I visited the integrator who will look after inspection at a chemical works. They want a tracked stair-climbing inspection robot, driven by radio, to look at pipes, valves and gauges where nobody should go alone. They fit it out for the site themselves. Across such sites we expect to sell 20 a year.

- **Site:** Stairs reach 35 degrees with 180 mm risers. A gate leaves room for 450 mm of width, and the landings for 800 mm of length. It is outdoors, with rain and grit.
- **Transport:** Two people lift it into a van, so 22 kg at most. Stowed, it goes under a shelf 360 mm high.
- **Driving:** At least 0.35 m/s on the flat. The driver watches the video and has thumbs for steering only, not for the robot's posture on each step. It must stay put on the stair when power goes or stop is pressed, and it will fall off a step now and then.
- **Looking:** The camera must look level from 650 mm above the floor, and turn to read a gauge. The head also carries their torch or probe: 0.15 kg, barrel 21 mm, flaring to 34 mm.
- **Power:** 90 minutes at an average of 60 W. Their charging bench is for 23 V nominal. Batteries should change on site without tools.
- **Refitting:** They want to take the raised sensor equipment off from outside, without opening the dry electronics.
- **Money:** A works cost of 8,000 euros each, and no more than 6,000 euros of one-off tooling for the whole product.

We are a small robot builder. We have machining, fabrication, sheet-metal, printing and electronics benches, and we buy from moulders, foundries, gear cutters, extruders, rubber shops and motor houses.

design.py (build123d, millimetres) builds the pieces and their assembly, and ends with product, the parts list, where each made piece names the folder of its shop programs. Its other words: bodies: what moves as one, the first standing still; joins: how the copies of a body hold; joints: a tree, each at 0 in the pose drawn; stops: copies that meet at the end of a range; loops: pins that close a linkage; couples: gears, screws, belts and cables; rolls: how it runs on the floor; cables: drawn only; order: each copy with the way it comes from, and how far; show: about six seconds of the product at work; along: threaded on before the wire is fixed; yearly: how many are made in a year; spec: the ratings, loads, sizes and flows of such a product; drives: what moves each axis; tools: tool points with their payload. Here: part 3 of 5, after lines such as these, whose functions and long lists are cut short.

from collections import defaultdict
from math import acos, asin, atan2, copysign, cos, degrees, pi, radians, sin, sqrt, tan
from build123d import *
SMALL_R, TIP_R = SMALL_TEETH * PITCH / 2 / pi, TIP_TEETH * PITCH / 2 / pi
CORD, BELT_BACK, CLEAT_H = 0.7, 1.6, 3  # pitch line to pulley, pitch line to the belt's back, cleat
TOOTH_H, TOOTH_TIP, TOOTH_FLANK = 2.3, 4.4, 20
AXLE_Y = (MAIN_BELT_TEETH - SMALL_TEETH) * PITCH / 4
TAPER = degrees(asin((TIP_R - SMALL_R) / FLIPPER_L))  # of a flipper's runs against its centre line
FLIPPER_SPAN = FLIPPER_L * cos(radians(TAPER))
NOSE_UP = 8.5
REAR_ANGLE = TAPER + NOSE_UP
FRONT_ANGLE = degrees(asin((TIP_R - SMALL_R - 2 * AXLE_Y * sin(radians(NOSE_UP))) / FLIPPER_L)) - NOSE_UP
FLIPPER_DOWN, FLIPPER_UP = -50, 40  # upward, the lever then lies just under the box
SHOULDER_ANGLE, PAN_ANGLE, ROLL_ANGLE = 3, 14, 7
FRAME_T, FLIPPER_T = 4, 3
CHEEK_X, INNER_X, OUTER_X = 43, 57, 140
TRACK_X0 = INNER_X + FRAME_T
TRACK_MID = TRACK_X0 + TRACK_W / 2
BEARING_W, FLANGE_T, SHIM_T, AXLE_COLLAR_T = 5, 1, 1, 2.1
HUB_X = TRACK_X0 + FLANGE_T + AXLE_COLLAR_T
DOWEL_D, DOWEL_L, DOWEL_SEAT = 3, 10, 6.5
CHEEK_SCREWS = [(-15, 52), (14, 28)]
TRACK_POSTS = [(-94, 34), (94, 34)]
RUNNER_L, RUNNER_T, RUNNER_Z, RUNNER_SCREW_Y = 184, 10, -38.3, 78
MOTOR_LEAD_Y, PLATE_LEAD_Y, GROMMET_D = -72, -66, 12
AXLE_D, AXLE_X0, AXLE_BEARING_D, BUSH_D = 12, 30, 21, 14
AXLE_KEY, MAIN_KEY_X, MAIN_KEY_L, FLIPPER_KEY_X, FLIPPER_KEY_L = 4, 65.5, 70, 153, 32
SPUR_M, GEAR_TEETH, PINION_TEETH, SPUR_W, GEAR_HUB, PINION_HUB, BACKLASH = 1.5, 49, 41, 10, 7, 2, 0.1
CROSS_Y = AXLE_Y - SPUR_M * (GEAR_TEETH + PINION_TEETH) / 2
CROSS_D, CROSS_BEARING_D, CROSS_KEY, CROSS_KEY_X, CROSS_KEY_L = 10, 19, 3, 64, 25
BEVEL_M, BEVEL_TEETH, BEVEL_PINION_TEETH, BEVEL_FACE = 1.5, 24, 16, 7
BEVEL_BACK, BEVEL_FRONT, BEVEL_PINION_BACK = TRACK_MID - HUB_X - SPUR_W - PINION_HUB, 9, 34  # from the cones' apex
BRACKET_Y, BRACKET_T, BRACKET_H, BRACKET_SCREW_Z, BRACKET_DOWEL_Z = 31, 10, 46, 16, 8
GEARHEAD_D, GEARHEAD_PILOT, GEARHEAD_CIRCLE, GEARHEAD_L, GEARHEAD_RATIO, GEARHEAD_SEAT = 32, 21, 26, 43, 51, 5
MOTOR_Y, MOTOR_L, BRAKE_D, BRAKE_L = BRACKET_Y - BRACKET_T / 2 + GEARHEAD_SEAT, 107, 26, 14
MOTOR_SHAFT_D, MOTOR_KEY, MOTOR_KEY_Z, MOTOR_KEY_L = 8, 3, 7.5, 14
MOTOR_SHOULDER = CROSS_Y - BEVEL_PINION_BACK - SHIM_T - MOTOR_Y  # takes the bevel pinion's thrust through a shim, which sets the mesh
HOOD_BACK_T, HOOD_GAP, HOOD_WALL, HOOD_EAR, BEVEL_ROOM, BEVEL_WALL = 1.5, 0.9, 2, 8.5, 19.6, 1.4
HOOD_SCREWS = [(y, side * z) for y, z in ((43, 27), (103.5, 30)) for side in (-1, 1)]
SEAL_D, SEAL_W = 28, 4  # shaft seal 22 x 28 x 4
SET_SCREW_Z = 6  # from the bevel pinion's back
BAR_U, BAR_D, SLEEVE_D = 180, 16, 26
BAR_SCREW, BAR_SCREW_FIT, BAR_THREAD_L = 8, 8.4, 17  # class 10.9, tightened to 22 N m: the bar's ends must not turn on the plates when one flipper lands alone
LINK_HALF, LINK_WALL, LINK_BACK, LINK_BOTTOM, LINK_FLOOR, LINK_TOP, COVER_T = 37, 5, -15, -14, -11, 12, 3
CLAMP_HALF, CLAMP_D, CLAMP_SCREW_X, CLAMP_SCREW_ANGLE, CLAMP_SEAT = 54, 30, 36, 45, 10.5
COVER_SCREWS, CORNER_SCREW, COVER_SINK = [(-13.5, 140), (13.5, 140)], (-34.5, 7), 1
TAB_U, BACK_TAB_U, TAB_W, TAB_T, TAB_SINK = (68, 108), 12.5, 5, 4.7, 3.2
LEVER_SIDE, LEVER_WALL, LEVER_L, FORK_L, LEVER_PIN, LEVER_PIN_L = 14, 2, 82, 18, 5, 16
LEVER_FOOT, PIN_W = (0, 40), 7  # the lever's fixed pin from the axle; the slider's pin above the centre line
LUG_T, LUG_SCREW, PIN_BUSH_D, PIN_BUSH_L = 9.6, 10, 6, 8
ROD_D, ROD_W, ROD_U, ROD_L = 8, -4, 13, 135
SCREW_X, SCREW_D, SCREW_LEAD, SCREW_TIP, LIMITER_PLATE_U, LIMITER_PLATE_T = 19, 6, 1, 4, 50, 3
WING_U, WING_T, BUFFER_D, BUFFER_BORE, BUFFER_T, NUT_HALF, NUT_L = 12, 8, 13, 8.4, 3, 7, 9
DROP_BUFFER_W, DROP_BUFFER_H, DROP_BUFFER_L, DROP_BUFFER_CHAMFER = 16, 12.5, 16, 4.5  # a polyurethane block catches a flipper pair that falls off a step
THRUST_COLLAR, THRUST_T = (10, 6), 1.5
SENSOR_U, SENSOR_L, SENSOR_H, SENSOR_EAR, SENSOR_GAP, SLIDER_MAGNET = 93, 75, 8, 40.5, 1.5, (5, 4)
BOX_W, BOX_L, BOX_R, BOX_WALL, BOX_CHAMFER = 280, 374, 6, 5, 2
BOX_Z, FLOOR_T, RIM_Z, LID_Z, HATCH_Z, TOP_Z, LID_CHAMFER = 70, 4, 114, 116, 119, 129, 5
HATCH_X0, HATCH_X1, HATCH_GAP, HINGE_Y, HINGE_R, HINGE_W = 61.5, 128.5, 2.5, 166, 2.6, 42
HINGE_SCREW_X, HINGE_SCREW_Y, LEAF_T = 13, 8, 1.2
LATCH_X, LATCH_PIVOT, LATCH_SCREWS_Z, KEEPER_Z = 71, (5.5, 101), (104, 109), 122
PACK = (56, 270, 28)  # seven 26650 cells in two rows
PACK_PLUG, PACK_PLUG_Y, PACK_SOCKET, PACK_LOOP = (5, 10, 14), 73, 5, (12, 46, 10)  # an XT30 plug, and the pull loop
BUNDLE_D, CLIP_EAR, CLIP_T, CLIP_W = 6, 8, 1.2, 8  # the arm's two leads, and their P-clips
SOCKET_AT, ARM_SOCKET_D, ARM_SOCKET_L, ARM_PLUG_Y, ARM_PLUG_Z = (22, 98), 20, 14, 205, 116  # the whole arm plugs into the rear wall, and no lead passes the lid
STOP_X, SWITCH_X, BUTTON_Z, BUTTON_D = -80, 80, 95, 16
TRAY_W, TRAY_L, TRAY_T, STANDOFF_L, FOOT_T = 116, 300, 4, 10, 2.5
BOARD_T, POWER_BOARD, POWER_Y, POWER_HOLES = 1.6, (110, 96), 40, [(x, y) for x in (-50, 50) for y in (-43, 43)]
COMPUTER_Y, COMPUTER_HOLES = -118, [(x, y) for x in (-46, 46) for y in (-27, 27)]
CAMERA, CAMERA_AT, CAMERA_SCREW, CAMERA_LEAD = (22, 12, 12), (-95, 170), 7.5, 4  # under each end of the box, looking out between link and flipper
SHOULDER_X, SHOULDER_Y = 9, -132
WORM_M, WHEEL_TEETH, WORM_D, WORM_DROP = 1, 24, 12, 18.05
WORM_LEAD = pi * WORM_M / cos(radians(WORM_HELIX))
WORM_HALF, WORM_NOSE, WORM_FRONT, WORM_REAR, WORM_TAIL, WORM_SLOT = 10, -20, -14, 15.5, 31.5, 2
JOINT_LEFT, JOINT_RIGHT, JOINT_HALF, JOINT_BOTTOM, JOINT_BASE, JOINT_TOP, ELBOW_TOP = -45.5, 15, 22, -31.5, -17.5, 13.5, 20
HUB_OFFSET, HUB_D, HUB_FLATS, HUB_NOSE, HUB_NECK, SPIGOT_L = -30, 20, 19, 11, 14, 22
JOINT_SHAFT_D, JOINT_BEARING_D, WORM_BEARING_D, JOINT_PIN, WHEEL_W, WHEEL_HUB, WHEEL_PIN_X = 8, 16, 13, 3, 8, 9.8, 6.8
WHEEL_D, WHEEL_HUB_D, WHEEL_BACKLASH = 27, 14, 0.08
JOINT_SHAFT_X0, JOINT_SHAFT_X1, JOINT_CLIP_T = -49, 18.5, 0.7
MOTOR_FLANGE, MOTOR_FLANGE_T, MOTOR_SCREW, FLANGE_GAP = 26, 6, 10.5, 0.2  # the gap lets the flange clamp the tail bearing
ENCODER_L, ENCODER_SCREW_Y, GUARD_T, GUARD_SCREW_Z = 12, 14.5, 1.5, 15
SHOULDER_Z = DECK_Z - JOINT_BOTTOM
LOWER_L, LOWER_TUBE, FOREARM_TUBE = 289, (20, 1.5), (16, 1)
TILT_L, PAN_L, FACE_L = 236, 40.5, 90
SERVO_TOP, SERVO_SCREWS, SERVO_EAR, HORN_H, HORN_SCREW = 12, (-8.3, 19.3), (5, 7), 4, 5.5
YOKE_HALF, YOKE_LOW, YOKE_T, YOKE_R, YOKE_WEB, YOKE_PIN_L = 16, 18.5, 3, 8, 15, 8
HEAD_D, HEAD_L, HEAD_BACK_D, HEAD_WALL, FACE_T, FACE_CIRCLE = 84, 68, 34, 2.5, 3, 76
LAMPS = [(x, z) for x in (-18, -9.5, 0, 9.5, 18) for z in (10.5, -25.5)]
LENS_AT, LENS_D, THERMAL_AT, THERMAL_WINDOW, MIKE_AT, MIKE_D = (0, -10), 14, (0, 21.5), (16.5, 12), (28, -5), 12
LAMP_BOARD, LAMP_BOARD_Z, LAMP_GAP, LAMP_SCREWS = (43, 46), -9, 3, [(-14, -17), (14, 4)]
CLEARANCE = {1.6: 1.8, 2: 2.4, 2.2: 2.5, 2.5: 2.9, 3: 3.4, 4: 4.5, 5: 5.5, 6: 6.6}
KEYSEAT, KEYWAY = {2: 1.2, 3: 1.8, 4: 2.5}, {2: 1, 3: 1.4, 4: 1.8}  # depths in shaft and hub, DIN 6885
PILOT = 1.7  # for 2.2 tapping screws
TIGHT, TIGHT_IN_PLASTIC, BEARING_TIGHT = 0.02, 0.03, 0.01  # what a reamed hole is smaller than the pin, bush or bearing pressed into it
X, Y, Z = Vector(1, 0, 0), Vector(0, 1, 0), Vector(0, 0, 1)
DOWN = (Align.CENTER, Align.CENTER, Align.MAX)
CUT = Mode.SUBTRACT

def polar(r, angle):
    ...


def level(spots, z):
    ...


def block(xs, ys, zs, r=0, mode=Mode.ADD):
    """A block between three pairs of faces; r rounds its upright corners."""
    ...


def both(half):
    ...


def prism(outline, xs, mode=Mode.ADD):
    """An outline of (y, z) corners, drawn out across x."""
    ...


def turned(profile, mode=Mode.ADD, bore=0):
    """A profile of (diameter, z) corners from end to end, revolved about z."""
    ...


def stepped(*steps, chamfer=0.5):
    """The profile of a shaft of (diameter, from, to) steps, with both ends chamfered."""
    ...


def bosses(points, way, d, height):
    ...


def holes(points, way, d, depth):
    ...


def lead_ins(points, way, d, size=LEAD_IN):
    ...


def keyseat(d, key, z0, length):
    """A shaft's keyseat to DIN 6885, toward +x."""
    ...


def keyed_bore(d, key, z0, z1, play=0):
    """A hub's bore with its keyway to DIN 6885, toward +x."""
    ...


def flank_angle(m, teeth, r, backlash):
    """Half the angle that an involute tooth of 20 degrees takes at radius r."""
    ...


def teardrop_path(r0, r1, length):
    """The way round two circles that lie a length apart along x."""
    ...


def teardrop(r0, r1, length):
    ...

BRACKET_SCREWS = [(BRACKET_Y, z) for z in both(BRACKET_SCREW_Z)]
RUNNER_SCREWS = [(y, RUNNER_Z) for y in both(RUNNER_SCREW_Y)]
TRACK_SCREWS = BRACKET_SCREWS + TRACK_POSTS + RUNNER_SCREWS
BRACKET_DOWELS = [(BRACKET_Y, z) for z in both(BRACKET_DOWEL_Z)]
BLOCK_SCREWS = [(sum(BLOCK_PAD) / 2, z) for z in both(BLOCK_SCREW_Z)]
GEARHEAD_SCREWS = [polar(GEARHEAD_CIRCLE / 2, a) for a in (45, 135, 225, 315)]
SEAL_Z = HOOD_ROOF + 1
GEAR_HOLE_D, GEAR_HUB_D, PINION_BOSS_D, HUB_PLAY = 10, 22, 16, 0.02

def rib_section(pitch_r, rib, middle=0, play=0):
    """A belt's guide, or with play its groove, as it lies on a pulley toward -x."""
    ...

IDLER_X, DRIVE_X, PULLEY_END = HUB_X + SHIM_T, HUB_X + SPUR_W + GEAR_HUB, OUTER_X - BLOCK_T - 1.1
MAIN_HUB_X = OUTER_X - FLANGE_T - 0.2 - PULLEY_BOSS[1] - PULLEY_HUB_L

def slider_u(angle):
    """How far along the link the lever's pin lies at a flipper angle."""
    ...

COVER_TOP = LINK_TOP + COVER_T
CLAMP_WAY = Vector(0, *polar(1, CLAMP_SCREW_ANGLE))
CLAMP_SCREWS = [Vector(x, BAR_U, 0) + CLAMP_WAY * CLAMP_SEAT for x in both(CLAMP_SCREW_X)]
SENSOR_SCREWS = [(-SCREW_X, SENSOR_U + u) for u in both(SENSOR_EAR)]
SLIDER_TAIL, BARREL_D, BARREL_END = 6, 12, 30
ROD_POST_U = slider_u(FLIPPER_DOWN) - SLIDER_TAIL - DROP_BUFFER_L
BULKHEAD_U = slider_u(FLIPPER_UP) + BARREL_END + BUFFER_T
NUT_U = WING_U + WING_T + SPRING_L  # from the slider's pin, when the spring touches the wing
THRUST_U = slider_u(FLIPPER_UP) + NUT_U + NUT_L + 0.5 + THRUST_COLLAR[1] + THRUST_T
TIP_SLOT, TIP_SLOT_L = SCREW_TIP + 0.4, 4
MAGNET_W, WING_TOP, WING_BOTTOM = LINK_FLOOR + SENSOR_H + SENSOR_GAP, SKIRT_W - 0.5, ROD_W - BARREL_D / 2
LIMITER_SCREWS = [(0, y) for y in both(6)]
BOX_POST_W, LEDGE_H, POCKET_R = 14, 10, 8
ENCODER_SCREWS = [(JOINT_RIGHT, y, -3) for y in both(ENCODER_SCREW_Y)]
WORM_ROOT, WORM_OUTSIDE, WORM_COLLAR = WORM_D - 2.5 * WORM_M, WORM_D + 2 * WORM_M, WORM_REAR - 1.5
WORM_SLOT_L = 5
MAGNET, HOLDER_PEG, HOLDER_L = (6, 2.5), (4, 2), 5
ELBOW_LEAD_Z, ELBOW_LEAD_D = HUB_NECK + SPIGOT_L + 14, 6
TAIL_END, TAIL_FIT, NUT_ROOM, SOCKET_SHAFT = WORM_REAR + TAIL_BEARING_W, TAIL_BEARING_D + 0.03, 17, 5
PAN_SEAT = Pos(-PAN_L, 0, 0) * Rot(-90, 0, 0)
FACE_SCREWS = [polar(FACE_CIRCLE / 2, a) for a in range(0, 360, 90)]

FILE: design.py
def make_head_face():
    with BuildPart() as face:
        turned([(HEAD_D, -FACE_T), (HEAD_D, -1), (HEAD_D - 2, 0)])
        with BuildSketch() as openings:
            Circle(34.5)
            with Locations((-22, 0)):
                Rectangle(HEAD_D, HEAD_D, align=(Align.MIN, Align.CENTER), mode=CUT)
            with Locations(THERMAL_AT):
                Rectangle(*THERMAL_WINDOW)
            with Locations((15, -8)):
                Rectangle(8, 14)
        extrude(amount=-FACE_T, mode=CUT)
        holes([(*LENS_AT, 0)], Z, LENS_D + 0.2, FACE_T)
        holes([(*MIKE_AT, 0)], Z, MIKE_D, FACE_T)
        holes(level(LAMPS, 0), Z, 3.6, FACE_T)
        holes(level(FACE_SCREWS + [(25, 27), (25, -27)], 0), Z, CLEARANCE[2.2], FACE_T)
        bosses(level(LAMP_SCREWS, -FACE_T), -Z, 5, LAMP_GAP)
        holes(level(LAMP_SCREWS, -FACE_T - LAMP_GAP), -Z, PILOT, 5.2)
    return face.part


def make_lamp_board():
    with BuildPart() as board:
        block(both(LAMP_BOARD[0] / 2), [LAMP_BOARD_Z + y for y in both(LAMP_BOARD[1] / 2)], (0, BOARD_T))
        holes([(*LENS_AT, BOARD_T)], Z, LENS_D + 1, BOARD_T)
        holes(level(LAMP_SCREWS, BOARD_T), Z, 2.4, BOARD_T)
    return board.part


# Standard parts

HEADS = {"ISO7380": {2.5: (4.7, 1.3), 3: (5.7, 1.65), 4: (7.6, 2.2), 5: (9.5, 2.75), 6: (10.5, 3.3), 8: (14, 4.4)},
         "ISO4762": {1.6: (3, 1.6), 2: (3.8, 2), 2.5: (4.5, 2.5), 3: (5.5, 3), 4: (7, 4)},
         "ISO10642": {2: (4.48, 1.24), 4: (8.96, 2.48)}, "ISO7050": {2.2: (4.4, 1.1)}, "TAPPING": {2.2: (4.2, 1.8)}, "ISO4026": {4: (4, 0)}}


def screw(kind, d, length):
    across, high = HEADS[kind][d]
    head = {"ISO4762": [(d, 0), (across, 0), (across, 0.9 * high), (0.9 * across, high)],
            "ISO7380": [(d, 0), (across, 0), (across, 0.15 * high), (0.88 * across, 0.45 * high), (0.66 * across, 0.8 * high), (0.42 * across, high)],
            "TAPPING": [(d, 0), (across, 0), (across, 0.55 * high), (0.66 * across, high)], "ISO4026": [(d, 0)]}.get(kind, [(d, -high), (across, 0)])
    point = (0.4, 0.8 * d) if kind in ("TAPPING", "ISO7050") else (0.76 * d, 0.12 * d)
    with BuildPart() as bolt:
        turned([(point[0], -length), (d, point[1] - length), *head])
        with BuildSketch(Plane.XY.offset(head[-1][1])):
            if kind in ("TAPPING", "ISO7050"):
                Rectangle(d, 0.5)
                Rectangle(0.5, d)
            else:
                RegularPolygon({"ISO4762": 0.4, "ISO4026": 0.25}.get(kind, 0.31) * d, 6, major_radius=False)
        extrude(amount=-0.42 * d, mode=CUT)
    return bolt.part


def hex_nut(d, flats, high):
    with BuildPart() as nut:
        with BuildSketch():
            RegularPolygon(flats / 2, 6, major_radius=False)
            Circle(d / 2, mode=CUT)
        extrude(amount=high)
    return nut.part


def ring(outside, inside, length, z0=0):
    with BuildPart() as tube:
        turned([(outside, z0), (outside, z0 + length)], bore=inside)
    return tube.part


def dowel(d, length):
    with BuildPart() as pin:
        turned(stepped((d, 0, length), chamfer=0.1 * d))
    return pin.part


def race(bore, outside):
    return bore + 0.32 * (outside - bore)


def inner_ring(bore, outside, width):
    return ring(race(bore, outside), bore, width)


def outer_ring(bore, outside, width, flange=0):
    """With its seals, which lie behind its faces."""
    with BuildPart() as bearing:
        start = [(outside + flange, 0), (outside + flange, FLANGE_T), (outside, FLANGE_T)] if flange else [(outside - 0.6, 0), (outside, 0.3)]
        turned([*start, (outside, width - 0.3), (outside - 0.6, width)], bore=race(bore, outside) + 0.1)
        holes([(0, 0, width)], Z, outside - 0.2 * (outside - bore), 0.3)
        holes([(0, 0, 0)], -Z, outside - 0.2 * (outside - bore), 0.3)
    return bearing.part


def e_clip(groove_d, outside, thick):
    with BuildPart() as clip:
        turned([(outside, 0), (outside, thick)], bore=groove_d)
        block((0, outside), both(0.42 * groove_d), (0, thick), mode=CUT)
    return clip.part


def shaft_key(d, key, length):
    """As it lies in its seat, beside the shaft's axis."""
    with BuildPart() as feather:
        with BuildSketch(Plane.YZ.offset(d / 2 - KEYSEAT[key])):
            with Locations((0, length / 2)):
                SlotOverall(length, key, rotation=90)
        extrude(amount=key)
    return feather.part


def flanged_bush():
    with BuildPart() as bush:
        turned([(20, -1), (20, 0), (BUSH_D, 0), (BUSH_D, LINK_WALL)], bore=AXLE_D + 0.1)
    return bush.part


def shaft_seal():
    with BuildPart() as seal:
        turned([(SEAL_D + 0.2, 0), (SEAL_D + 0.2, SEAL_W)])
        turned([(GEAR_HUB_D + 2, 0), (GEAR_HUB_D - 0.2, SEAL_W - 1.5), (GEAR_HUB_D - 0.2, SEAL_W - 1), (GEAR_HUB_D + 1.5, SEAL_W)], CUT)
    return seal.part


def grommet():
    with BuildPart() as rubber:
        turned([(14, -1.5), (16, -0.5), (16, 0), (GROMMET_D, 0), (GROMMET_D, FRAME_T), (16, FRAME_T), (16, FRAME_T + 0.5), (14, FRAME_T + 1.5)], bore=8.5)
    return rubber.part


def tube_grommet():
    with BuildPart() as rubber:
        turned([(6.5, -3.4), (7.6, -2.5), (ELBOW_LEAD_D, -2.5), (ELBOW_LEAD_D, 0), (9, 0), (7.6, 1.2)], bore=3)
    return rubber.part


def cable_tie(tube_d):
    with BuildPart() as tie:
        extrude(teardrop(tube_d / 2 + 1, BUNDLE_D / 2 + 1.2, (tube_d + BUNDLE_D) / 2 + 0.4), 3.5)
        extrude(teardrop(tube_d / 2, BUNDLE_D / 2 + 0.2, (tube_d + BUNDLE_D) / 2 + 0.4), 3.5, mode=CUT)
        block(both(2.2), (-tube_d / 2 - 4, -tube_d / 2 - 0.6), (-0.5, 4))
    return tie.part


ON_DECK = CLIP_T + BUNDLE_D / 2  # how high a clipped lead lies


def p_clip():
    with BuildPart() as clip:
        bosses([(0, -CLIP_W / 2, ON_DECK)], Y, 2 * ON_DECK, CLIP_W)
        block((0, CLIP_EAR + 4), both(CLIP_W / 2), (0, 2 * CLIP_T))
        holes([(0, CLIP_W / 2, ON_DECK)], Y, BUNDLE_D, CLIP_W)
        holes([(CLIP_EAR, 0, 2 * CLIP_T)], Z, CLEARANCE[3], 2 * CLIP_T)
    return clip.part


def o_ring(bore, cord):
    with BuildPart() as seal:
        Torus((bore + cord) / 2, cord / 2)
    return seal.part


def drain_plug():
    with BuildPart() as plug:
        turned([(14, -3), (16, -2), (16, 0), (GROMMET_D, 0), (GROMMET_D, FLOOR_T), (GROMMET_D + 1.2, FLOOR_T), (GROMMET_D - 1, FLOOR_T + 1.5)])
        holes([(0, 0, FLOOR_T + 1.5)], Z, 9, FLOOR_T + 1.5)
        block(both(GROMMET_D), both(1.5), (FLOOR_T - 1, FLOOR_T + 1.5), mode=CUT)  # lets the floor's water in
    return plug.part


# Bought units

def belt(r0, r1, length, teeth, cleats, width, guide, first_tooth, first_cleat):
    """An endless cleated timing belt with a V guide; places along it count from where its ground run leaves the first pulley."""
    taper = asin((r1 - r0) / length)
    span, wrap = length * cos(taper), r1 * (pi + 2 * taper)
    whole = 2 * span + wrap + r0 * (pi - 2 * taper)

    def place(s, out):
        s %= whole
        if s < span:
            middle, r, turn, along = Vector(0, 0), r0, -pi / 2 - taper, s
        elif s < span + wrap:
            middle, r, turn, along = Vector(length, 0), r1, -pi / 2 - taper + (s - span) / r1, 0
        elif s < 2 * span + wrap:
            middle, r, turn, along = Vector(length, 0), r1, pi / 2 + taper, s - span - wrap
        else:
            middle, r, turn, along = Vector(0, 0), r0, pi / 2 + taper + (s - 2 * span - wrap) / r0, 0
        return middle + Vector(cos(turn), sin(turn)) * (r + out) + Vector(-sin(turn), cos(turn)) * along

    root = TOOTH_TIP / 2 + (TOOTH_H + 0.5) * tan(radians(TOOTH_FLANK))
    tooth = [(root, 0.5 - CORD), (TOOTH_TIP / 2, -CORD - TOOTH_H), (-TOOTH_TIP / 2, -CORD - TOOTH_H), (-root, 0.5 - CORD)]
    cleat = [(2.8, BELT_BACK - 0.5), (-2.8, BELT_BACK - 0.5), (-1.6, BELT_BACK + CLEAT_H), (1.6, BELT_BACK + CLEAT_H)]
    ribs = [(first_tooth + k * whole / teeth, tooth) for k in range(teeth)] + [(first_cleat + k * whole / cleats, cleat) for k in range(cleats)]
    with BuildPart() as track:
        with BuildSketch(Plane.XY.offset(-width / 2)):
            add(teardrop(r0 + BELT_BACK, r1 + BELT_BACK, length))
            add(teardrop(r0 - CORD, r1 - CORD, length), mode=CUT)
            add([Face(Wire.make_polygon([place(s + along, out) for along, out in shape])) for s, shape in ribs])
        extrude(amount=width, dir=Z)
        sweep(rib_section(r0, guide).rotate(Axis.Z, degrees(taper) - 90), teardrop_path(r0, r1, length))
    return track.part


def bevel_gear(teeth, mate, back, hub_d):
    """Straight teeth; the origin is the apex of the pitch cone, and one tooth points along +x."""
    cone, pitch = atan2(teeth, mate), Vector(BEVEL_M * teeth / 2, 0, -BEVEL_M * mate / 2)
    out, small, virtual = Vector(cos(cone), 0, sin(cone)), 1 - BEVEL_FACE / pitch.length, teeth / cos(cone)
    flank = [polar(r, flank_angle(BEVEL_M, virtual, r, 0.16)) for r in (BEVEL_M * (virtual / 2 + h) for h in (-1.6, -0.5, 0.3, 1))]
    heel = [pitch + out * (r - BEVEL_M * virtual / 2) + Y * t for r, t in [(r, -t) for r, t in flank] + flank[::-1]]
    tooth = Solid.make_loft([Wire.make_polygon(heel), Wire.make_polygon([p * small for p in heel])], ruled=True)
    root = pitch - out * (1.25 * BEVEL_M)
    with BuildPart() as gear:
        outer, inner = root * 0.99, root * (small + 0.01)
        turned([(hub_d, -back), (hub_d, root.Z - 3), (max(2 * outer.X - 3, hub_d + 0.5), root.Z - 3), (2 * outer.X, outer.Z), (2 * inner.X, inner.Z)])
        add([tooth.rotate(Axis.Z, k * 360 / teeth) for k in range(teeth)])
    return gear.part


def bevel_wheel():
    with BuildPart() as gear:
        add(bevel_gear(BEVEL_TEETH, BEVEL_PINION_TEETH, BEVEL_BACK, 25))
        bosses([(0, 0, -BEVEL_FRONT)], -Z, 17, 2)
        keyed_bore(CROSS_D, CROSS_KEY, -BEVEL_BACK, -BEVEL_FRONT, HUB_PLAY)
    return gear.part


def bevel_pinion():
    with BuildPart() as gear:
        add(bevel_gear(BEVEL_PINION_TEETH, BEVEL_TEETH, BEVEL_PINION_BACK, 19))
        keyed_bore(MOTOR_SHAFT_D, MOTOR_KEY, -BEVEL_PINION_BACK, 0, HUB_PLAY)
        holes([(9.5, 0, SET_SCREW_Z - BEVEL_PINION_BACK)], X, 4, 7)
    return gear.part


def worm_wheel():
    """Throated, and cut by a hob of the worm's own size, so that its flanks wrap the thread and bear along lines. One tooth points along +x."""
    lead, tip, step = WORM_LEAD / 2 / pi, WORM_OUTSIDE / 2 + 0.25 * WORM_M, 360 / WHEEL_TEETH

    def flank(r, z, side):
        """How far round the hob's thread sweeps at radius r and height z, as both turn."""
        swept = []
        for turn in (radians(k / 4) for k in range(-160, 161)):
            depth = WORM_DROP - r * cos(turn)
            out = sqrt(depth ** 2 + z ** 2)
            half = WORM_LEAD / 4 + WHEEL_BACKLASH / 2 - (out - WORM_D / 2) * tan(radians(20))
            if out <= tip + 0.01:
                swept.append(side * (turn - (r * sin(turn) - lead * atan2(z, depth) - side * half) / (lead * WHEEL_TEETH)))
        return Vector(*polar(r, side * degrees(max(swept))), z)

    sections = []
    for z in (k * (WHEEL_W / 4 + 0.05) for k in range(-2, 3)):
        root = WORM_DROP - sqrt(tip ** 2 - z ** 2)
        radii = [root + part * (WHEEL_D / 2 + 0.2 - root) for part in (0, 0.12, 0.35, 0.65, 1)]
        sections.append(Wire.make_polygon([flank(r, z, -1) for r in radii] + [flank(r, z, 1) for r in radii[::-1]]))
    gap = Solid.make_loft(sections)
    with BuildPart() as wheel:
        with BuildSketch(Plane.XZ):
            Rectangle(WHEEL_D / 2, WHEEL_W, align=(Align.MIN, Align.CENTER))
            with Locations((WORM_DROP, 0)):
                Circle(WORM_D / 2 - WORM_M, mode=CUT)
        revolve(axis=Axis.Z)
        add([gap.rotate(Axis.Z, (k + 0.5) * step) for k in range(WHEEL_TEETH)], mode=CUT)
        bosses([(0, 0, WHEEL_W / 2)], Z, WHEEL_HUB_D, WHEEL_HUB - WHEEL_W / 2)
        holes([(0, 0, WHEEL_HUB)], Z, JOINT_SHAFT_D + HUB_PLAY, WHEEL_HUB + WHEEL_W / 2)
        lead_ins([(0, 0, -WHEEL_W / 2)], -Z, JOINT_SHAFT_D + HUB_PLAY)
        holes([(0, WHEEL_HUB_D / 2, WHEEL_PIN_X)], Y, JOINT_PIN - TIGHT, WHEEL_HUB_D)
    return wheel.part


def track_motor():
    with BuildPart() as motor:
        turned([(27, -MOTOR_L), (30, 1 - MOTOR_L), (30, -95.5), (29, -95.5), (29, -95), (30, -95), (30, -GEARHEAD_L), (GEARHEAD_D, -GEARHEAD_L), (GEARHEAD_D, 0), (GEARHEAD_PILOT, 0), (GEARHEAD_PILOT, 3)])
        holes([(0, 0, 3)], Z, MOTOR_SHAFT_D + 2.1, 13)
        holes(level(GEARHEAD_SCREWS, 0), Z, 3, 8)
    return motor.part


def track_motor_shaft():
    with BuildPart() as shaft:
        turned(stepped((MOTOR_SHAFT_D + 2, -10, MOTOR_SHOULDER), (MOTOR_SHAFT_D, MOTOR_SHOULDER, 23)))
        keyseat(MOTOR_SHAFT_D, MOTOR_KEY, MOTOR_KEY_Z, MOTOR_KEY_L)
    return shaft.part


def small_motor(d, gear_d, length, screws, screw_d, shaft_d):
    with BuildPart() as motor:
        turned([(d - 1.5, -length), (d, 1 - length), (d, -0.45 * length), (d - 0.8, -0.45 * length), (d - 0.8, -0.44 * length), (gear_d, -0.44 * length), (gear_d, 0)])
        holes([(0, 0, 0)], Z, shaft_d + 0.1, 6)
        if screws:
            holes(level(screws, 0), Z, screw_d, 4)
    return motor.part


LEAD_SCREW_END = THRUST_U - LIMITER_PLATE_U - THRUST_T - 0.3  # its shoulder stands back in the thrust collar


def lead_screw():
    with BuildPart() as spindle:
        turned(stepped((SCREW_D, -6, LEAD_SCREW_END), (SCREW_TIP, LEAD_SCREW_END, LEAD_SCREW_END + THRUST_T + TIP_SLOT_L - 0.3), chamfer=0.3))
    return spindle.part

def shoulder_motor():
    """z = 0 is the housing's face; the square flange is centred on the worm's tail bearing, and clamps it."""
    with BuildPart() as motor:
        block(both(MOTOR_FLANGE / 2), both(MOTOR_FLANGE / 2), (FLANGE_GAP, MOTOR_FLANGE_T), 2)
        turned([(22, MOTOR_FLANGE_T), (22, 48), (21, 48), (21, 49), (22, 49), (22, 107), (20, 108)])
        holes([(0, 0, 0)], -Z, TAIL_FIT, TAIL_END - JOINT_HALF)
        holes([(0, 0, 0)], -Z, NUT_ROOM, WORM_TAIL + 1 - JOINT_HALF)
        holes([(0, 0, 0)], -Z, 6.1, 20)
        holes([(x, y, 0) for x in both(MOTOR_SCREW) for y in both(MOTOR_SCREW)], -Z, CLEARANCE[2.5], MOTOR_FLANGE_T)
    return motor.part


def flatted_shaft(d, end):
    with BuildPart() as shaft:
        turned(stepped((d, WORM_TAIL - WORM_SLOT_L + 0.5, end), chamfer=0.3))
        for side in (-1, 1):
            block((side * (WORM_SLOT - 0.06) / 2, side * d), both(d), (0, WORM_TAIL + 0.5), mode=CUT)
    return shaft.part


def joint_encoder():
    with BuildPart() as cap:
        turned([(22, 0), (22, ENCODER_L - 1), (20, ENCODER_L)])
        with BuildSketch(), Locations((0, -3)):
            SlotCenterToCenter(2 * ENCODER_SCREW_Y, 6)
        extrude(amount=2)
        holes([(0, 0, 0)], -Z, 19, JOINT_SHAFT_X1 + HOLDER_L + 1 - JOINT_RIGHT)
        holes([(y, z, 2) for x, y, z in ENCODER_SCREWS], Z, CLEARANCE[2], 2)
    return cap.part


def servo():
    with BuildPart() as case:
        block((-6, 17), both(6), (SERVO_TOP - 25, SERVO_TOP), 1)
        block((-10.5, 21.5), both(6), [SERVO_TOP - z for z in SERVO_EAR])
        holes([(x, 0, SERVO_TOP) for x in SERVO_SCREWS], Z, 2.3, SERVO_EAR[1])
        holes([(0, 0, SERVO_TOP)], Z, 4.9, 4)
    return case.part


def servo_horn():
    with BuildPart() as horn:
        with BuildSketch(Plane.XY.offset(YOKE_HALF)):
            SlotOverall(16, 7, rotation=90)
        extrude(amount=1 - HORN_H)
        bosses([(0, 0, SERVO_TOP - 4)], Z, 4.8, 5)
        holes([(0, y, YOKE_HALF) for y in both(HORN_SCREW)], Z, 2, HORN_H - 1)
    return horn.part


def flipper_sensor():
    """Potted; it reads the slider's magnet without touching it."""
    with BuildPart() as sensor:
        block(both(4.5), both(SENSOR_L / 2), (0, SENSOR_H), 1)
        block(both(3.5), both(SENSOR_EAR + 3), (3, 4))
        holes([(0, y, 4) for y in both(SENSOR_EAR)], Z, CLEARANCE[2.2], 1)
    return sensor.part


def hinge_leaf(way):
    knuckles = [(-HINGE_W / 2, -17), (-3.5, 3.5), (17, HINGE_W / 2)] if way > 0 else [(-16.8, -3.7), (3.7, 16.8)]
    with BuildPart() as leaf:
        block(both(HINGE_W / 2), (way * (HINGE_R + 0.6), way * 12), (-HINGE_R, LEAF_T - HINGE_R), 1)
        for x0, x1 in knuckles:
            bosses([(x0, 0, 0)], X, 2 * HINGE_R - 0.2, x1 - x0)
            block((x0, x1), (way * 0.6, way * 5), (-HINGE_R, LEAF_T - HINGE_R))
        bosses([(-HINGE_W / 2, 0, 0)], X, 2, HINGE_W) if way > 0 else holes([(HINGE_W / 2, 0, 0)], X, 2.1, HINGE_W)
        holes([(x, way * HINGE_SCREW_Y, 0) for x in both(HINGE_SCREW_X)], Z, CLEARANCE[2.2], HINGE_R)
    return leaf.part


def latch_base():
    out, z = LATCH_PIVOT
    with BuildPart() as base:
        block(both(4), (-3.4, 0), (z - 1, 112))
        block(both(4), (-out, 0), (z - 1, z + 1))
        bosses([(-5.5, -out, z)], X, 2.2, 11)
        holes([(0, 0, h) for h in LATCH_SCREWS_Z], Y, 2, 3.4)
    return base.part


BAIL_D, HOOK_Z = 1.6, 117


def latch_lever():
    out, z = LATCH_PIVOT
    low, high = Vector(0, -out, z + 3.5), Vector(0, -2.3, HOOK_Z + BAIL_D / 2)
    with BuildPart() as lever:
        prism([(-3, 114), (-3, z - 2), (-5.5, z - 4), (-7, z - 4), (-8.4, z + 1), (-8.4, 110), (-6.5, 114)], both(5.5))
        prism([(0, 113), (0, z - 4), (-6.2, z - 4), (-7.4, z + 1), (-7.4, 110), (-5.8, 113)], both(4.3), CUT)
        holes([(5.5, -out, z)], X, 2.3, 11)
        with BuildLine() as bail:
            FilletPolyline(low + X * 4.8, low + X * 7.6, high + X * 7.6, high - X * 7.6, low - X * 7.6, low - X * 4.8, radius=1.4)
        with BuildSketch(Plane(origin=low + X * 4.8, z_dir=X)):
            Circle(BAIL_D / 2)
        sweep(path=bail.wire())
    return lever.part


def latch_keeper():
    with BuildPart() as keeper:
        block(both(6.5), (-1, 0), (LID_Z, 127.5))
        block(both(4.5), (-3.8, 0), (LID_Z, HOOK_Z))
        holes([(0, -1, KEEPER_Z)], -Y, CLEARANCE[2.2], 1)
    return keeper.part


def button(mushroom):
    with BuildPart() as switch:
        top = [(20, 3), (12, 3), (12, 9), (26, 9), (26, 14), (18, 17)] if mushroom else [(20, 2), (18, 3), (13, 3), (13, 5)]
        turned([(14, -30), (14, -14), (BUTTON_D, -14), (BUTTON_D, 0), (20, 0), *top])
    return switch.part


def brick(length, width, height, r=1):
    with BuildPart() as unit:
        block(both(length / 2), both(width / 2), (0, height), r)
    return unit.part


def battery_pack():
    with BuildPart() as pack:
        block(both(PACK[0] / 2), both(PACK[1] / 2), (0, PACK[2]), POCKET_R)
        block(both(PACK_PLUG[0] / 2), [PACK_PLUG_Y + y for y in both(PACK_PLUG[1] / 2)], (PACK[2] - PACK_SOCKET, PACK[2]), 1, CUT)
        wide, long, high = PACK_LOOP
        with BuildSketch(Plane.YZ.offset(-wide / 2)), Locations((0, PACK[2] + (high - 1) / 2)):  # the loop by which it is lifted out
            SlotOverall(long, high + 1)
            SlotOverall(long - 2, high - 1, mode=CUT)
        extrude(amount=wide)
    return pack.part


def finned_unit(foot, case, spots):
    """A cased module on a foot with two screw holes."""
    with BuildPart() as unit:
        block(both(foot[0] / 2), both(foot[1] / 2), (0, FOOT_T), 2)
        block(both(case[0] / 2), both(case[1] / 2), (0, case[2]), 1)
        with Locations((0, 0, case[2])), GridLocations(5, 0, int(case[0] / 5) - 1, 1):
            Box(2.5, case[1], 4, align=DOWN, mode=CUT)
        holes(level(spots, FOOT_T), Z, CLEARANCE[3], FOOT_T)
    return unit.part


def computer():
    with BuildPart() as unit:
        block(both(50), both(31), (0, BOARD_T), 3)
        block((-30, 0), (-15, 15), (0, 12))
        with Locations((-15, 0, 12)), GridLocations(5, 0, 5, 1):
            Box(2.5, 30, 7, align=DOWN, mode=CUT)
        for x0, x1, high in ((6, 22, 15), (25, 39, 9), (-38, -2, 9)):
            block((x0, x1), (20, 31), (0, high))
        block((-40, -24), (-31, -23), (0, 13))
        holes(level(COMPUTER_HOLES, BOARD_T), Z, 3.2, BOARD_T)
    return unit.part


def body_camera():
    """It hangs by its top face, through which its lead leaves, and looks along +y."""
    wide, long, high = CAMERA
    with BuildPart() as camera:
        block(both(wide / 2), both(long / 2), (-high, 0), 2)
        bosses([(0, long / 2, -high / 2)], Y, 10, 2)
        holes([(0, long / 2 + 2, -high / 2)], Y, 7, 0.6)
        holes([(x, 0, 0) for x in both(CAMERA_SCREW)], Z, 3, 9)
    return camera.part


SOCKET_FLANGE, SOCKET_BARREL = (25, 2), (16, 8)


def arm_socket():
    with BuildPart() as socket:
        (flange, thick), (barrel, long) = SOCKET_FLANGE, SOCKET_BARREL
        turned([(ARM_SOCKET_D - 1, -ARM_SOCKET_L), (ARM_SOCKET_D, 0.5 - ARM_SOCKET_L), (ARM_SOCKET_D, 0), (flange, 0), (flange, thick), (barrel, thick), (barrel, thick + long - 0.5), (barrel - 1, thick + long)])
    return socket.part


def arm_plug():
    """Its coupling nut screws onto the socket's barrel; both leads leave upward through its potted elbow."""
    (_, thick), (barrel, long), elbow = SOCKET_FLANGE, SOCKET_BARREL, ARM_PLUG_Y - BOX_L / 2
    with BuildPart() as plug:
        turned([(21, thick + 0.5), (22, thick + 1), (22, thick + long + 1), (18, thick + long + 2), (18, elbow + 3), (12, elbow + 6)])
        with BuildSketch(Plane.XZ) as outlet:
            with Locations((0, elbow)):
                SlotOverall(18, 10)
        extrude(outlet.sketch, ARM_PLUG_Z - SOCKET_AT[1], dir=Y)
        holes([(0, 0, thick)], -Z, barrel, long)
    return plug.part


def head_camera():
    with BuildPart() as camera:
        turned([(LENS_D, -26), (LENS_D, 3), (LENS_D - 1.2, 4), (10.5, 4), (9, 2.6), (5, 3.4)])
    return camera.part


# Layout. Copies are placed in the order of assembly, and each is noted with its body.

PLACES, BODIES, JOINS, ORDER = defaultdict(list), defaultdict(list, frame=[]), [], []
JOINTS, COUPLES, LOOPS, STOPS, DRIVES = [], [], [], [], []
SIDES, ENDS = {"right": 1, "left": -1}, {"rear": 1, "front": -1}

BODY = Pos(0, 0, SMALL_R + BELT_BACK + CLEAT_H + AXLE_Y * sin(radians(NOSE_UP))) * Rot(-NOSE_UP, 0, 0)
END = {"rear": BODY, "front": BODY * Rot(0, 0, 180)}
FLIPPER_ANGLE = {"rear": REAR_ANGLE, "front": FRONT_ANGLE}
FLIPPER = {end: END[end] * Pos(0, AXLE_Y, 0) * Rot(FLIPPER_ANGLE[end], 0, 0) for end in ENDS}
NUT_TRAVEL = {end: slider_u(FLIPPER_UP) - slider_u(FLIPPER_ANGLE[end]) for end in ENDS}  # forward from the stance, until the flippers are quite free
ARM_SOCKET = BODY * Plane(origin=(SOCKET_AT[0], BOX_L / 2, SOCKET_AT[1]), x_dir=-X, z_dir=Y).location
SHOULDER = BODY * Pos(SHOULDER_X, SHOULDER_Y, SHOULDER_Z)
LOWER = SHOULDER * Rot(SHOULDER_ANGLE, 0, 0) * Pos(HUB_OFFSET, 0, 0)
ELBOW = LOWER * Pos(0, LOWER_L, WORM_DROP)
FOREARM = ELBOW * Pos(HUB_OFFSET, 0, 0)
TILT = FOREARM * Pos(0, -TILT_L, 0) * Plane.YZ.location
PAN = TILT * PAN_SEAT * Rot(0, 0, -PAN_ANGLE)
NECK = PAN * Plane(origin=(-FACE_L, 0, 0), x_dir=-Y, z_dir=-X).location
HEAD = NECK * Rot(0, 0, ROLL_ANGLE)

# Where the teeth stand: angles from +y toward +z, places along the belts
AXLE_ANGLE = (REAR_ANGLE - FRONT_ANGLE) / 2 - 90
MAIN_TOOTH = SMALL_R * radians(AXLE_ANGLE + 90)
FLIPPER_TOOTH = SMALL_R * radians(TAPER - (REAR_ANGLE + FRONT_ANGLE) / 2)
TIP_ANGLE = degrees((FLIPPER_TOOTH - FLIPPER_SPAN) / TIP_R) - 90 - TAPER
MAIN_CLEAT, FLIPPER_CLEAT = -SMALL_R * pi / 2, FLIPPER_SPAN + TIP_R * radians(TAPER - FRONT_ANGLE - NOSE_UP)
CROSS_ANGLE = (0.5 - (AXLE_ANGLE - 180) * GEAR_TEETH / 360) * 360 / PINION_TEETH
MOTOR_ANGLE = (0.5 - (CROSS_ANGLE - 180) * BEVEL_TEETH / 360) * 360 / BEVEL_PINION_TEETH


def point(frame, p=(0, 0, 0)):
    return [round(v, 4) for v in (frame * Pos(p)).position]


def toward(frame, way=Z):
    return [round(v, 6) for v in ((frame * Pos(way)).position - frame.position).normalized()]


def facing(frame, p, way, x_dir=None):
    return frame * Plane(origin=p, x_dir=x_dir, z_dir=way).location


def across(frame, side, x, y, z=0, angle=0, inward=False):
    """The place of a round piece that points outboard on one side, or inward."""
    return facing(frame, (side * x, y, z), X * (-side if inward else side), (0, *polar(1, angle)))


def copy(piece, place, body="frame"):
    PLACES[piece].append(place)
    BODIES[body].append(f"{piece}-{len(PLACES[piece])}")
    return BODIES[body][-1]


def join(a, b, how="press"):
    JOINS.append([a, b, how])


def put(steps, names, frame=None, way=Z, travel=0, **more):
    """One step of the order; gives back what it was given."""
    step = {"put": [names] if isinstance(names, str) else list(names), **more}
    steps.append(step | ({"from": toward(frame, way), "travel": travel} if travel else {}))
    return names


def put_group(steps, name, inner, frame=None, way=Z, travel=0, **more):
    steps.append({"group": name, "steps": inner})
    put(steps, "@" + name, frame, way, travel, **more)


def fasten(steps, piece, frame, points, way, body="frame", then=None):
    """Screws come along their axis; out of a narrow place they go on by "then"."""
    names, travel = [copy(piece, facing(frame, p, way), body) for p in points], SCREWS[piece][2] + 4
    return put(steps, names, path=moves(frame, way * travel, then)) if then else put(steps, names, frame, way, travel)


def moves(frame, *steps):
    return [list(Vector(toward(frame, step)) * step.length) for step in steps]


def bearing(steps, kind, place, outer_body, inner_body, way=-Z, travel=12):
    """Both rings go in together; gives the outer and the inner ring's names."""
    return put(steps, [copy(f"{kind} outer ring", place, outer_body), copy(f"{kind} inner ring", place, inner_body)], place, way, travel)


def joint(name, kind, base, moves, frame, p=(0, 0, 0), axis=X, **more):
    JOINTS.append({"name": name, "type": kind, "on": base, "moves": moves, "at": point(frame, p), "axis": toward(frame, axis), **more})
    return name


def drive(name, fixed, moving, rated, peak, speed, **more):
    DRIVES.append({"joint": name, "by": [fixed, moving], "rated": rated, "peak": peak, "speed": speed, **more})


SCREWS = {"Frame screw": ("ISO7380", 4, 12), "Long frame screw": ("ISO7380", 4, 16), "Flush screw": ("ISO10642", 4, 12), "Deck screw": ("ISO10642", 4, 25),
          "Post screw, thread lock": ("ISO7380", 4, 12), "Cap screw, thread lock": ("ISO10642", 4, 12), "Tip axle screw, thread lock": ("ISO7380", 5, 12),
          "Crossbar screw, thread lock": ("ISO7380", BAR_SCREW, 16), "Clamp screw": ("ISO4762", 4, 12), "Gearhead screw": ("ISO4762", 3, 12), "Tube screw": ("ISO7380", 3, 8),
          "Board screw": ("ISO7380", 3, 6), "Flange screw": ("ISO4762", 2.5, 10), "Guard screw": ("ISO7380", 2.5, 6), "Small screw": ("ISO4762", 2, 6),
          "Latch screw": ("ISO4762", 2, 8), "Elbow motor screw": ("ISO4762", 1.6, 5), "Tapping screw": ("TAPPING", 2.2, 6.5), "Face screw": ("TAPPING", 2.2, 9.5),
          "Set screw, thread lock": ("ISO4026", 4, 4), "Cover screw": ("ISO7050", 2.2, 6.5), "Socket screw, thread lock": ("ISO7380", 3, 4),
          "Lid screw": ("ISO10642", 2, 8)}
ON_AXLE, ON_CROSS_SHAFT, CROSS_GEAR, CROSSBAR, CHASSIS, BLOCK_CLAMPS = defaultdict(list), {}, {}, {}, {}, []


def axle_body(side, end):
    return f"{side} {'drive' if end == 'rear' else 'idler'} axle"


def axle_joint(side, end):
    return f"{side} {'track' if end == 'rear' else 'idler'}"


def axle_bearing(steps, plate, side, end, x, inward, body="frame"):
    outer, inner = bearing(steps, "Axle bearing", across(BODY, SIDES[side], x, ENDS[end] * AXLE_Y, inward=inward), body, axle_body(side, end))
    join(outer, plate)
    ON_AXLE[side, end].append(inner)


def dowels(steps, owner, x, spots):
    """Pressed into both ends of a piece that stands between two plates, at x."""
    for end, way in zip(sorted(x), (-X, X)):
        for name in put(steps, [copy("Frame dowel", facing(BODY, Vector(end, y, z) - way * DOWEL_SEAT, way)) for y, z in spots], BODY, way, 10):
            join(name, owner)


def idler_block(steps, side, x, out):
    """With its bearing, on the face at x of a plate that lies outboard of it (1) or inboard (-1)."""
    s, block_steps = SIDES[side], []
    place = facing(BODY, (s * x, -AXLE_Y, 0), -out * s * X, Y)
    axle_bearing(block_steps, put(block_steps, copy("Idler block", place)), side, "front", x - out * FLANGE_T, out < 0)
    put_group(steps, f"{side} {'outer' if out > 0 else 'inner'} idler block", block_steps, place, Z, 10)
    low, high = sorted(level(BLOCK_SCREWS, -FRAME_T), key=lambda p: point(place, p)[2])
    fasten(steps, "Frame screw", place, [low], -Z)  # left loose, so that the block can slide
    BLOCK_CLAMPS.append((place, [high]))


def side_frame(side):
    """An inner plate with its bearings, cheeks, cross shaft, motor and runner."""
    s, steps, shaft_steps, motor_steps = SIDES[side], [], [], []
    cross, rotor = f"{side} cross shaft", f"{side} motor shaft"
    screw_on = lambda spots: fasten(steps, "Frame screw", BODY, [(s * INNER_X, y, z) for y, z in spots], -s * X)
    plate = put(steps, copy("Inner plate", facing(BODY, (min(s * INNER_X, s * TRACK_X0), 0, 0), X, Y)))
    axle_bearing(steps, plate, side, "rear", TRACK_X0 + FLANGE_T, True)
    outer, inner = bearing(steps, "Cross bearing", across(BODY, s, TRACK_X0 + FLANGE_T, CROSS_Y, inward=True), "frame", cross)
    join(outer, plate)
    idler_block(steps, side, TRACK_X0, -1)
    for e in ENDS.values():
        put(steps, copy("Cheek A" if s * e < 0 else "Cheek B", facing(BODY, (s * INNER_X, e * AXLE_Y, 0), -s * X, -s * Y)), BODY, -s * X, 20)
        fasten(steps, "Frame screw", BODY, [(s * (CHEEK_X + 6), e * (AXLE_Y + u), z) for u, z in CHEEK_SCREWS], -s * X)
    join(put(steps, copy("Grommet", across(BODY, s, INNER_X, PLATE_LEAD_Y)), BODY, -s * X, 10), plate, "snap")
    put(steps, copy("Hood back", across(BODY, s, TRACK_X0, 0)), BODY, s * X, 10)

    place = lambda x: across(BODY, s, x, CROSS_Y, angle=CROSS_ANGLE)
    shaft = ON_CROSS_SHAFT[side] = put(shaft_steps, copy("Cross shaft", place(INNER_X), cross))
    join(put(shaft_steps, copy("Cross key", place(CROSS_KEY_X), cross), place(0), X, 8), shaft)
    wheel = put(shaft_steps, copy("Bevel wheel", place(TRACK_MID), cross), BODY, -s * X, 45)
    CROSS_GEAR[side] = put(shaft_steps, copy("Spur pinion", place(HUB_X), cross), BODY, -s * X, 25)
    join(inner, shaft)
    put_group(steps, cross, shaft_steps, BODY, s * X, 20)

    face = facing(BODY, (s * TRACK_MID, BRACKET_Y - BRACKET_T / 2, 0), Y, X)
    turn = lambda y: facing(BODY, (s * TRACK_MID, y, 0), Y, (-s * cos(radians(MOTOR_ANGLE)), 0, sin(radians(MOTOR_ANGLE))))
    seat = face * Pos(0, 0, GEARHEAD_SEAT)
    dowels(motor_steps, put(motor_steps, copy("Motor bracket", face)), (s * TRACK_X0, s * OUTER_X), BRACKET_DOWELS)
    case, output, _ = put(motor_steps, [copy("Track motor", seat), copy("Track motor shaft", turn(MOTOR_Y), rotor), copy("Track brake", seat)], BODY, -Y, 35)
    fasten(motor_steps, "Gearhead screw", face, level(GEARHEAD_SCREWS, BRACKET_T), Z)
    put(motor_steps, copy("Pinion shim", turn(MOTOR_Y + MOTOR_SHOULDER), rotor), BODY, Y, 25)
    join(put(motor_steps, copy("Motor key", turn(MOTOR_Y + MOTOR_KEY_Z), rotor), turn(0), X, 8), output)
    pinion = put(motor_steps, copy("Bevel pinion", turn(CROSS_Y), rotor), BODY, Y, 25)
    fasten(motor_steps, "Set screw, thread lock", turn(CROSS_Y), [(MOTOR_SHAFT_D / 2 - KEYSEAT[MOTOR_KEY] + MOTOR_KEY + 4, 0, SET_SCREW_Z - BEVEL_PINION_BACK)], X, rotor)
    put_group(steps, f"{side} motor", motor_steps, BODY, s * X, 90)
    screw_on(BRACKET_SCREWS)
    put(steps, copy("Track runner", BODY * Pos(s * TRACK_MID, 0, RUNNER_Z) * Rot(0, 180, 0)), BODY, -Z, 20)
    screw_on(RUNNER_SCREWS)
    for spot in TRACK_POSTS:
        put(steps, copy("Track post", across(BODY, s, TRACK_X0, *spot)), BODY, s * X, 90)
        screw_on([spot])

    for end in ENDS:
        joint(axle_joint(side, end), "hinge", "frame", axle_body(side, end), BODY, (s * TRACK_MID, ENDS[end] * AXLE_Y, 0))
    joint(cross, "hinge", "frame", cross, BODY, (s * TRACK_MID, CROSS_Y, 0))
    joint(rotor, "hinge", "frame", rotor, face, axis=-s * Z)
    COUPLES.append({"follows": rotor, "drive": cross, "ratio": BEVEL_TEETH / BEVEL_PINION_TEETH, "between": [pinion, wheel]})
    drive(axle_joint(side, "rear"), case, output, 7.2, 10, 520, brake=True)  # 91:1 in all, so the gearhead takes 7920 rpm at 0.42 m/s
    return steps


def limiter(end):
    """A link with its crossbar, limiter, lever and cover."""
    frame, body, steps, unit, linkage, lug_steps, bushed = FLIPPER[end], f"{end} flippers", [], [], [], [], []
    lever_body, slider_body, nut_body, screw_body = (f"{end} {name}" for name in ("lever", "slider", "limiter nut", "lead screw"))
    angle, u = FLIPPER_ANGLE[end], slider_u(FLIPPER_ANGLE[end])
    nut_u = u + NUT_U
    link = put(steps, copy("Link", frame, body))
    for s in (1, -1):
        join(put(steps, copy("Link bush", across(frame, s, LINK_HALF, 0, inward=True), body), frame, s * X, 10), link)
    bar = CROSSBAR[end] = put(steps, copy("Crossbar", across(frame, 1, 0, BAR_U, angle=CLAMP_SCREW_ANGLE), body), frame, X, 210)
    fasten(steps, "Clamp screw", frame, CLAMP_SCREWS, CLAMP_WAY, body)
    for s in (1, -1):
        join(put(steps, copy("Crossbar sleeve", across(frame, s, CLAMP_HALF + 0.5, BAR_U), body), frame, s * X, 100), bar, "glue")

    along = lambda y, x=SCREW_X, w=0: facing(frame, (x, y, w), -Y, X)
    forward = lambda y, x=SCREW_X, w=0: facing(frame, (x, y, w), Y, X)
    put(steps, copy("Flipper sensor", frame * Pos(-SCREW_X, SENSOR_U, LINK_FLOOR), body), frame, Z, 40)
    fasten(steps, "Tapping screw", frame, level(SENSOR_SCREWS, LINK_FLOOR + 4), Z, body)
    bumpers = put(steps, [copy(name, along(y, 0, ROD_W), body) for name, y in (("Drop buffer", ROD_POST_U + DROP_BUFFER_L), ("Buffer", BULKHEAD_U))], frame, Z, 30)
    for bumper in bumpers:
        join(bumper, link, "glue")

    foot = END[end] * Pos(0, AXLE_Y + LEVER_FOOT[0], LEVER_FOOT[1])
    pin = Vector(u, PIN_W).rotate(Axis.Z, angle) - Vector(*LEVER_FOOT)
    lever = put(linkage, copy("Lever", across(foot, 1, 0, 0, angle=degrees(atan2(pin.Y, pin.X))), lever_body))
    lug = put(lug_steps, copy("Lever lug", across(foot, 1, 0, 0)))
    join(put(lug_steps, copy("Pin bush", across(foot, 1, -PIN_BUSH_L / 2, 0)), foot, X, 12), lug)
    put_group(linkage, f"{end} lug", lug_steps, foot, -Y, 25)
    join(put(linkage, copy("Lever pin", across(foot, 1, -LEVER_PIN_L / 2, 0), lever_body), foot, X, 20), lever)
    slider = put(bushed, copy("Slider", frame * Pos(0, u, 0), slider_body))
    for place in (forward(u - SLIDER_TAIL, 0, ROD_W), along(u + BARREL_END, 0, ROD_W)):
        join(put(bushed, copy("Slider bush", place, slider_body), place, -Z, 10), slider)
    join(put(bushed, copy("Pin bush", across(frame, 1, -PIN_BUSH_L / 2, u, PIN_W), slider_body), frame, X, 35), slider)
    join(put(bushed, copy("Slider magnet", frame * Pos(-SCREW_X, u + WING_U + WING_T / 2, MAGNET_W), slider_body), frame, Z, 15), slider, "glue")
    put_group(linkage, slider_body, bushed, frame, Y, 25)
    join(put(linkage, copy("Lever pin", across(frame, 1, -LEVER_PIN_L / 2, u, PIN_W), lever_body), frame, X, 40), lever)
    put_group(steps, f"{end} lever", linkage, frame, Z, 40)
    join(put(steps, copy("Guide rod", forward(ROD_U, 0, ROD_W), body), frame, -Y, ROD_U + ROD_L - LINK_BACK + 2), link, "glue")
    put(unit, copy("Limiter plate", along(LIMITER_PLATE_U + LIMITER_PLATE_T), body))
    case, spindle = put(unit, [copy("Limiter motor", forward(LIMITER_PLATE_U), body), copy("Lead screw", forward(LIMITER_PLATE_U), screw_body)], frame, -Y, 120)
    fasten(unit, "Small screw", frame, [(SCREW_X, LIMITER_PLATE_U + LIMITER_PLATE_T, w) for x, w in LIMITER_SCREWS], Y, body)
    spring = put(unit, copy("Nut spring", along(nut_u), nut_body), frame, Y, 90)
    nut = put(unit, copy("Limiter nut", along(nut_u + NUT_L), nut_body), frame, Y, 70)
    join(spring, nut, "glue")
    join(put(unit, copy("Thrust collar", along(THRUST_U - THRUST_T), screw_body), frame, Y, 15), spindle, "glue")  # high-strength thread lock
    put(unit, copy("Thrust washer", along(THRUST_U), body), frame, Y, 10)
    put_group(steps, f"{end} limiter", unit, frame, Z, 40)
    put(steps, copy("Link cover", frame, body), frame, Z, 60)
    fasten(steps, "Cover screw", frame, level([*COVER_SCREWS, CORNER_SCREW], COVER_TOP - COVER_SINK), Z, body)
    for s in (1, -1):
        fasten(steps, "Tapping screw", frame, [(s * (LINK_HALF - TAB_SINK), y, TAB_W) for y in TAB_U], s * X, body)
        fasten(steps, "Face screw", frame, [(s * LINK_HALF, BACK_TAB_U, TAB_W)], s * X, body)

    down, up = FLIPPER_DOWN - angle, FLIPPER_UP - angle
    back, forth = slider_u(FLIPPER_DOWN) - u, NUT_TRAVEL[end]
    joint(body, "hinge", "frame", body, frame, range=[down, up], holds_by="load", lifted=True, after={f"{end} limiter": forth})
    joint(lever_body, "hinge", "frame", lever_body, foot)
    joint(slider_body, "slide", body, slider_body, frame, (0, u, ROD_W), Y)
    joint(f"{end} limiter", "slide", body, nut_body, frame, (SCREW_X, nut_u, 0), Y, range=[back, forth], after={body: down}, lifted=True)
    joint(screw_body, "hinge", body, screw_body, frame, (SCREW_X, nut_u, 0), -Y)
    LOOPS.append({"between": [lever_body, slider_body], "at": point(frame, (0, u, PIN_W)), "axis": toward(frame, X)})
    COUPLES.append({"follows": screw_body, "drive": f"{end} limiter", "ratio": 360 / SCREW_LEAD, "between": [spindle, nut]})
    STOPS.extend({"joint": body, "at": at, "between": [slider, bumper]} for at, bumper in zip((down, up), bumpers))
    drive(f"{end} limiter", case, spindle, 600, 900, 2)
    return steps


def main_track(side):
    """Both axles, the gear hood, the belt with its pulleys, and the outer plate."""
    s, hood_steps, belt_steps, plate_steps = SIDES[side], [], [], []
    on_axle = lambda end, x: across(BODY, s, x, ENDS[end] * AXLE_Y, angle=AXLE_ANGLE)
    for end in ENDS:
        steps, body = [], axle_body(side, end)
        axle = CHASSIS["axle", side, end] = put(steps, copy("Axle", on_axle(end, AXLE_X0), body))
        if end == "front":
            put(steps, copy("Axle shim", on_axle(end, HUB_X), body), BODY, s * X, 140)
        join(put(steps, copy("Main key", on_axle(end, MAIN_KEY_X), body), on_axle(end, 0), X, 8), axle)
        if end == "rear":
            gear = put(steps, copy("Spur gear", on_axle(end, HUB_X), body), BODY, s * X, 140)
            COUPLES.append({"follows": f"{side} cross shaft", "drive": axle_joint(side, end), "ratio": -GEAR_TEETH / PINION_TEETH, "between": [CROSS_GEAR[side], gear]})
        put_group(ORDER, body, steps, BODY, s * X, 120)
    wall = across(BODY, s, TRACK_X0, 0)
    hood = put(hood_steps, copy("Gear hood", wall))
    join(put(hood_steps, copy("Shaft seal", wall * Pos(AXLE_Y, 0, SEAL_Z)), wall, Z, 10), hood)
    put_group(ORDER, f"{side} gear hood", hood_steps, wall, Z, 140)
    fasten(ORDER, "Gearhead screw", wall, level(HOOD_SCREWS, HOOD_EAR), Z)

    # The belt is laid round its two loose pulleys, its guide in their grooves, and the three slide onto the axles together.
    rear, front = put(belt_steps, [copy(piece, on_axle(end, x), axle_body(side, end)) for end, piece, x in (("rear", "Drive pulley", DRIVE_X), ("front", "Idler pulley", IDLER_X))])
    for end, pulley in zip(ENDS, (rear, front)):
        join(put(belt_steps, copy("Pulley hub", on_axle(end, MAIN_HUB_X), axle_body(side, end)), BODY, s * X, 40), pulley, "glue")
    track = put(belt_steps, copy("Main belt", facing(BODY, (s * TRACK_MID, -AXLE_Y, 0), X, Y)), in_place="wound")
    put_group(ORDER, f"{side} belt", belt_steps, BODY, s * X, 140)
    COUPLES.append({"follows": axle_joint(side, "front"), "drive": axle_joint(side, "rear"), "between": [front, rear], "belt": track})
    plate = put(plate_steps, copy(f"{side.capitalize()} outer plate", facing(BODY, (s * OUTER_X, 0, 0), s * X, s * Y)))
    axle_bearing(plate_steps, plate, side, "rear", OUTER_X - FLANGE_T, False)
    outer, inner = bearing(plate_steps, "Cross bearing", across(BODY, s, OUTER_X - FLANGE_T, CROSS_Y), "frame", f"{side} cross shaft")
    join(outer, plate)
    join(inner, ON_CROSS_SHAFT[side])
    idler_block(plate_steps, side, OUTER_X, 1)
    put_group(ORDER, f"{side} outer plate", plate_steps, BODY, s * X, 65)
    fasten(ORDER, "Flush screw", BODY, [(s * (OUTER_X + FRAME_T), y, z) for y, z in TRACK_SCREWS], s * X)
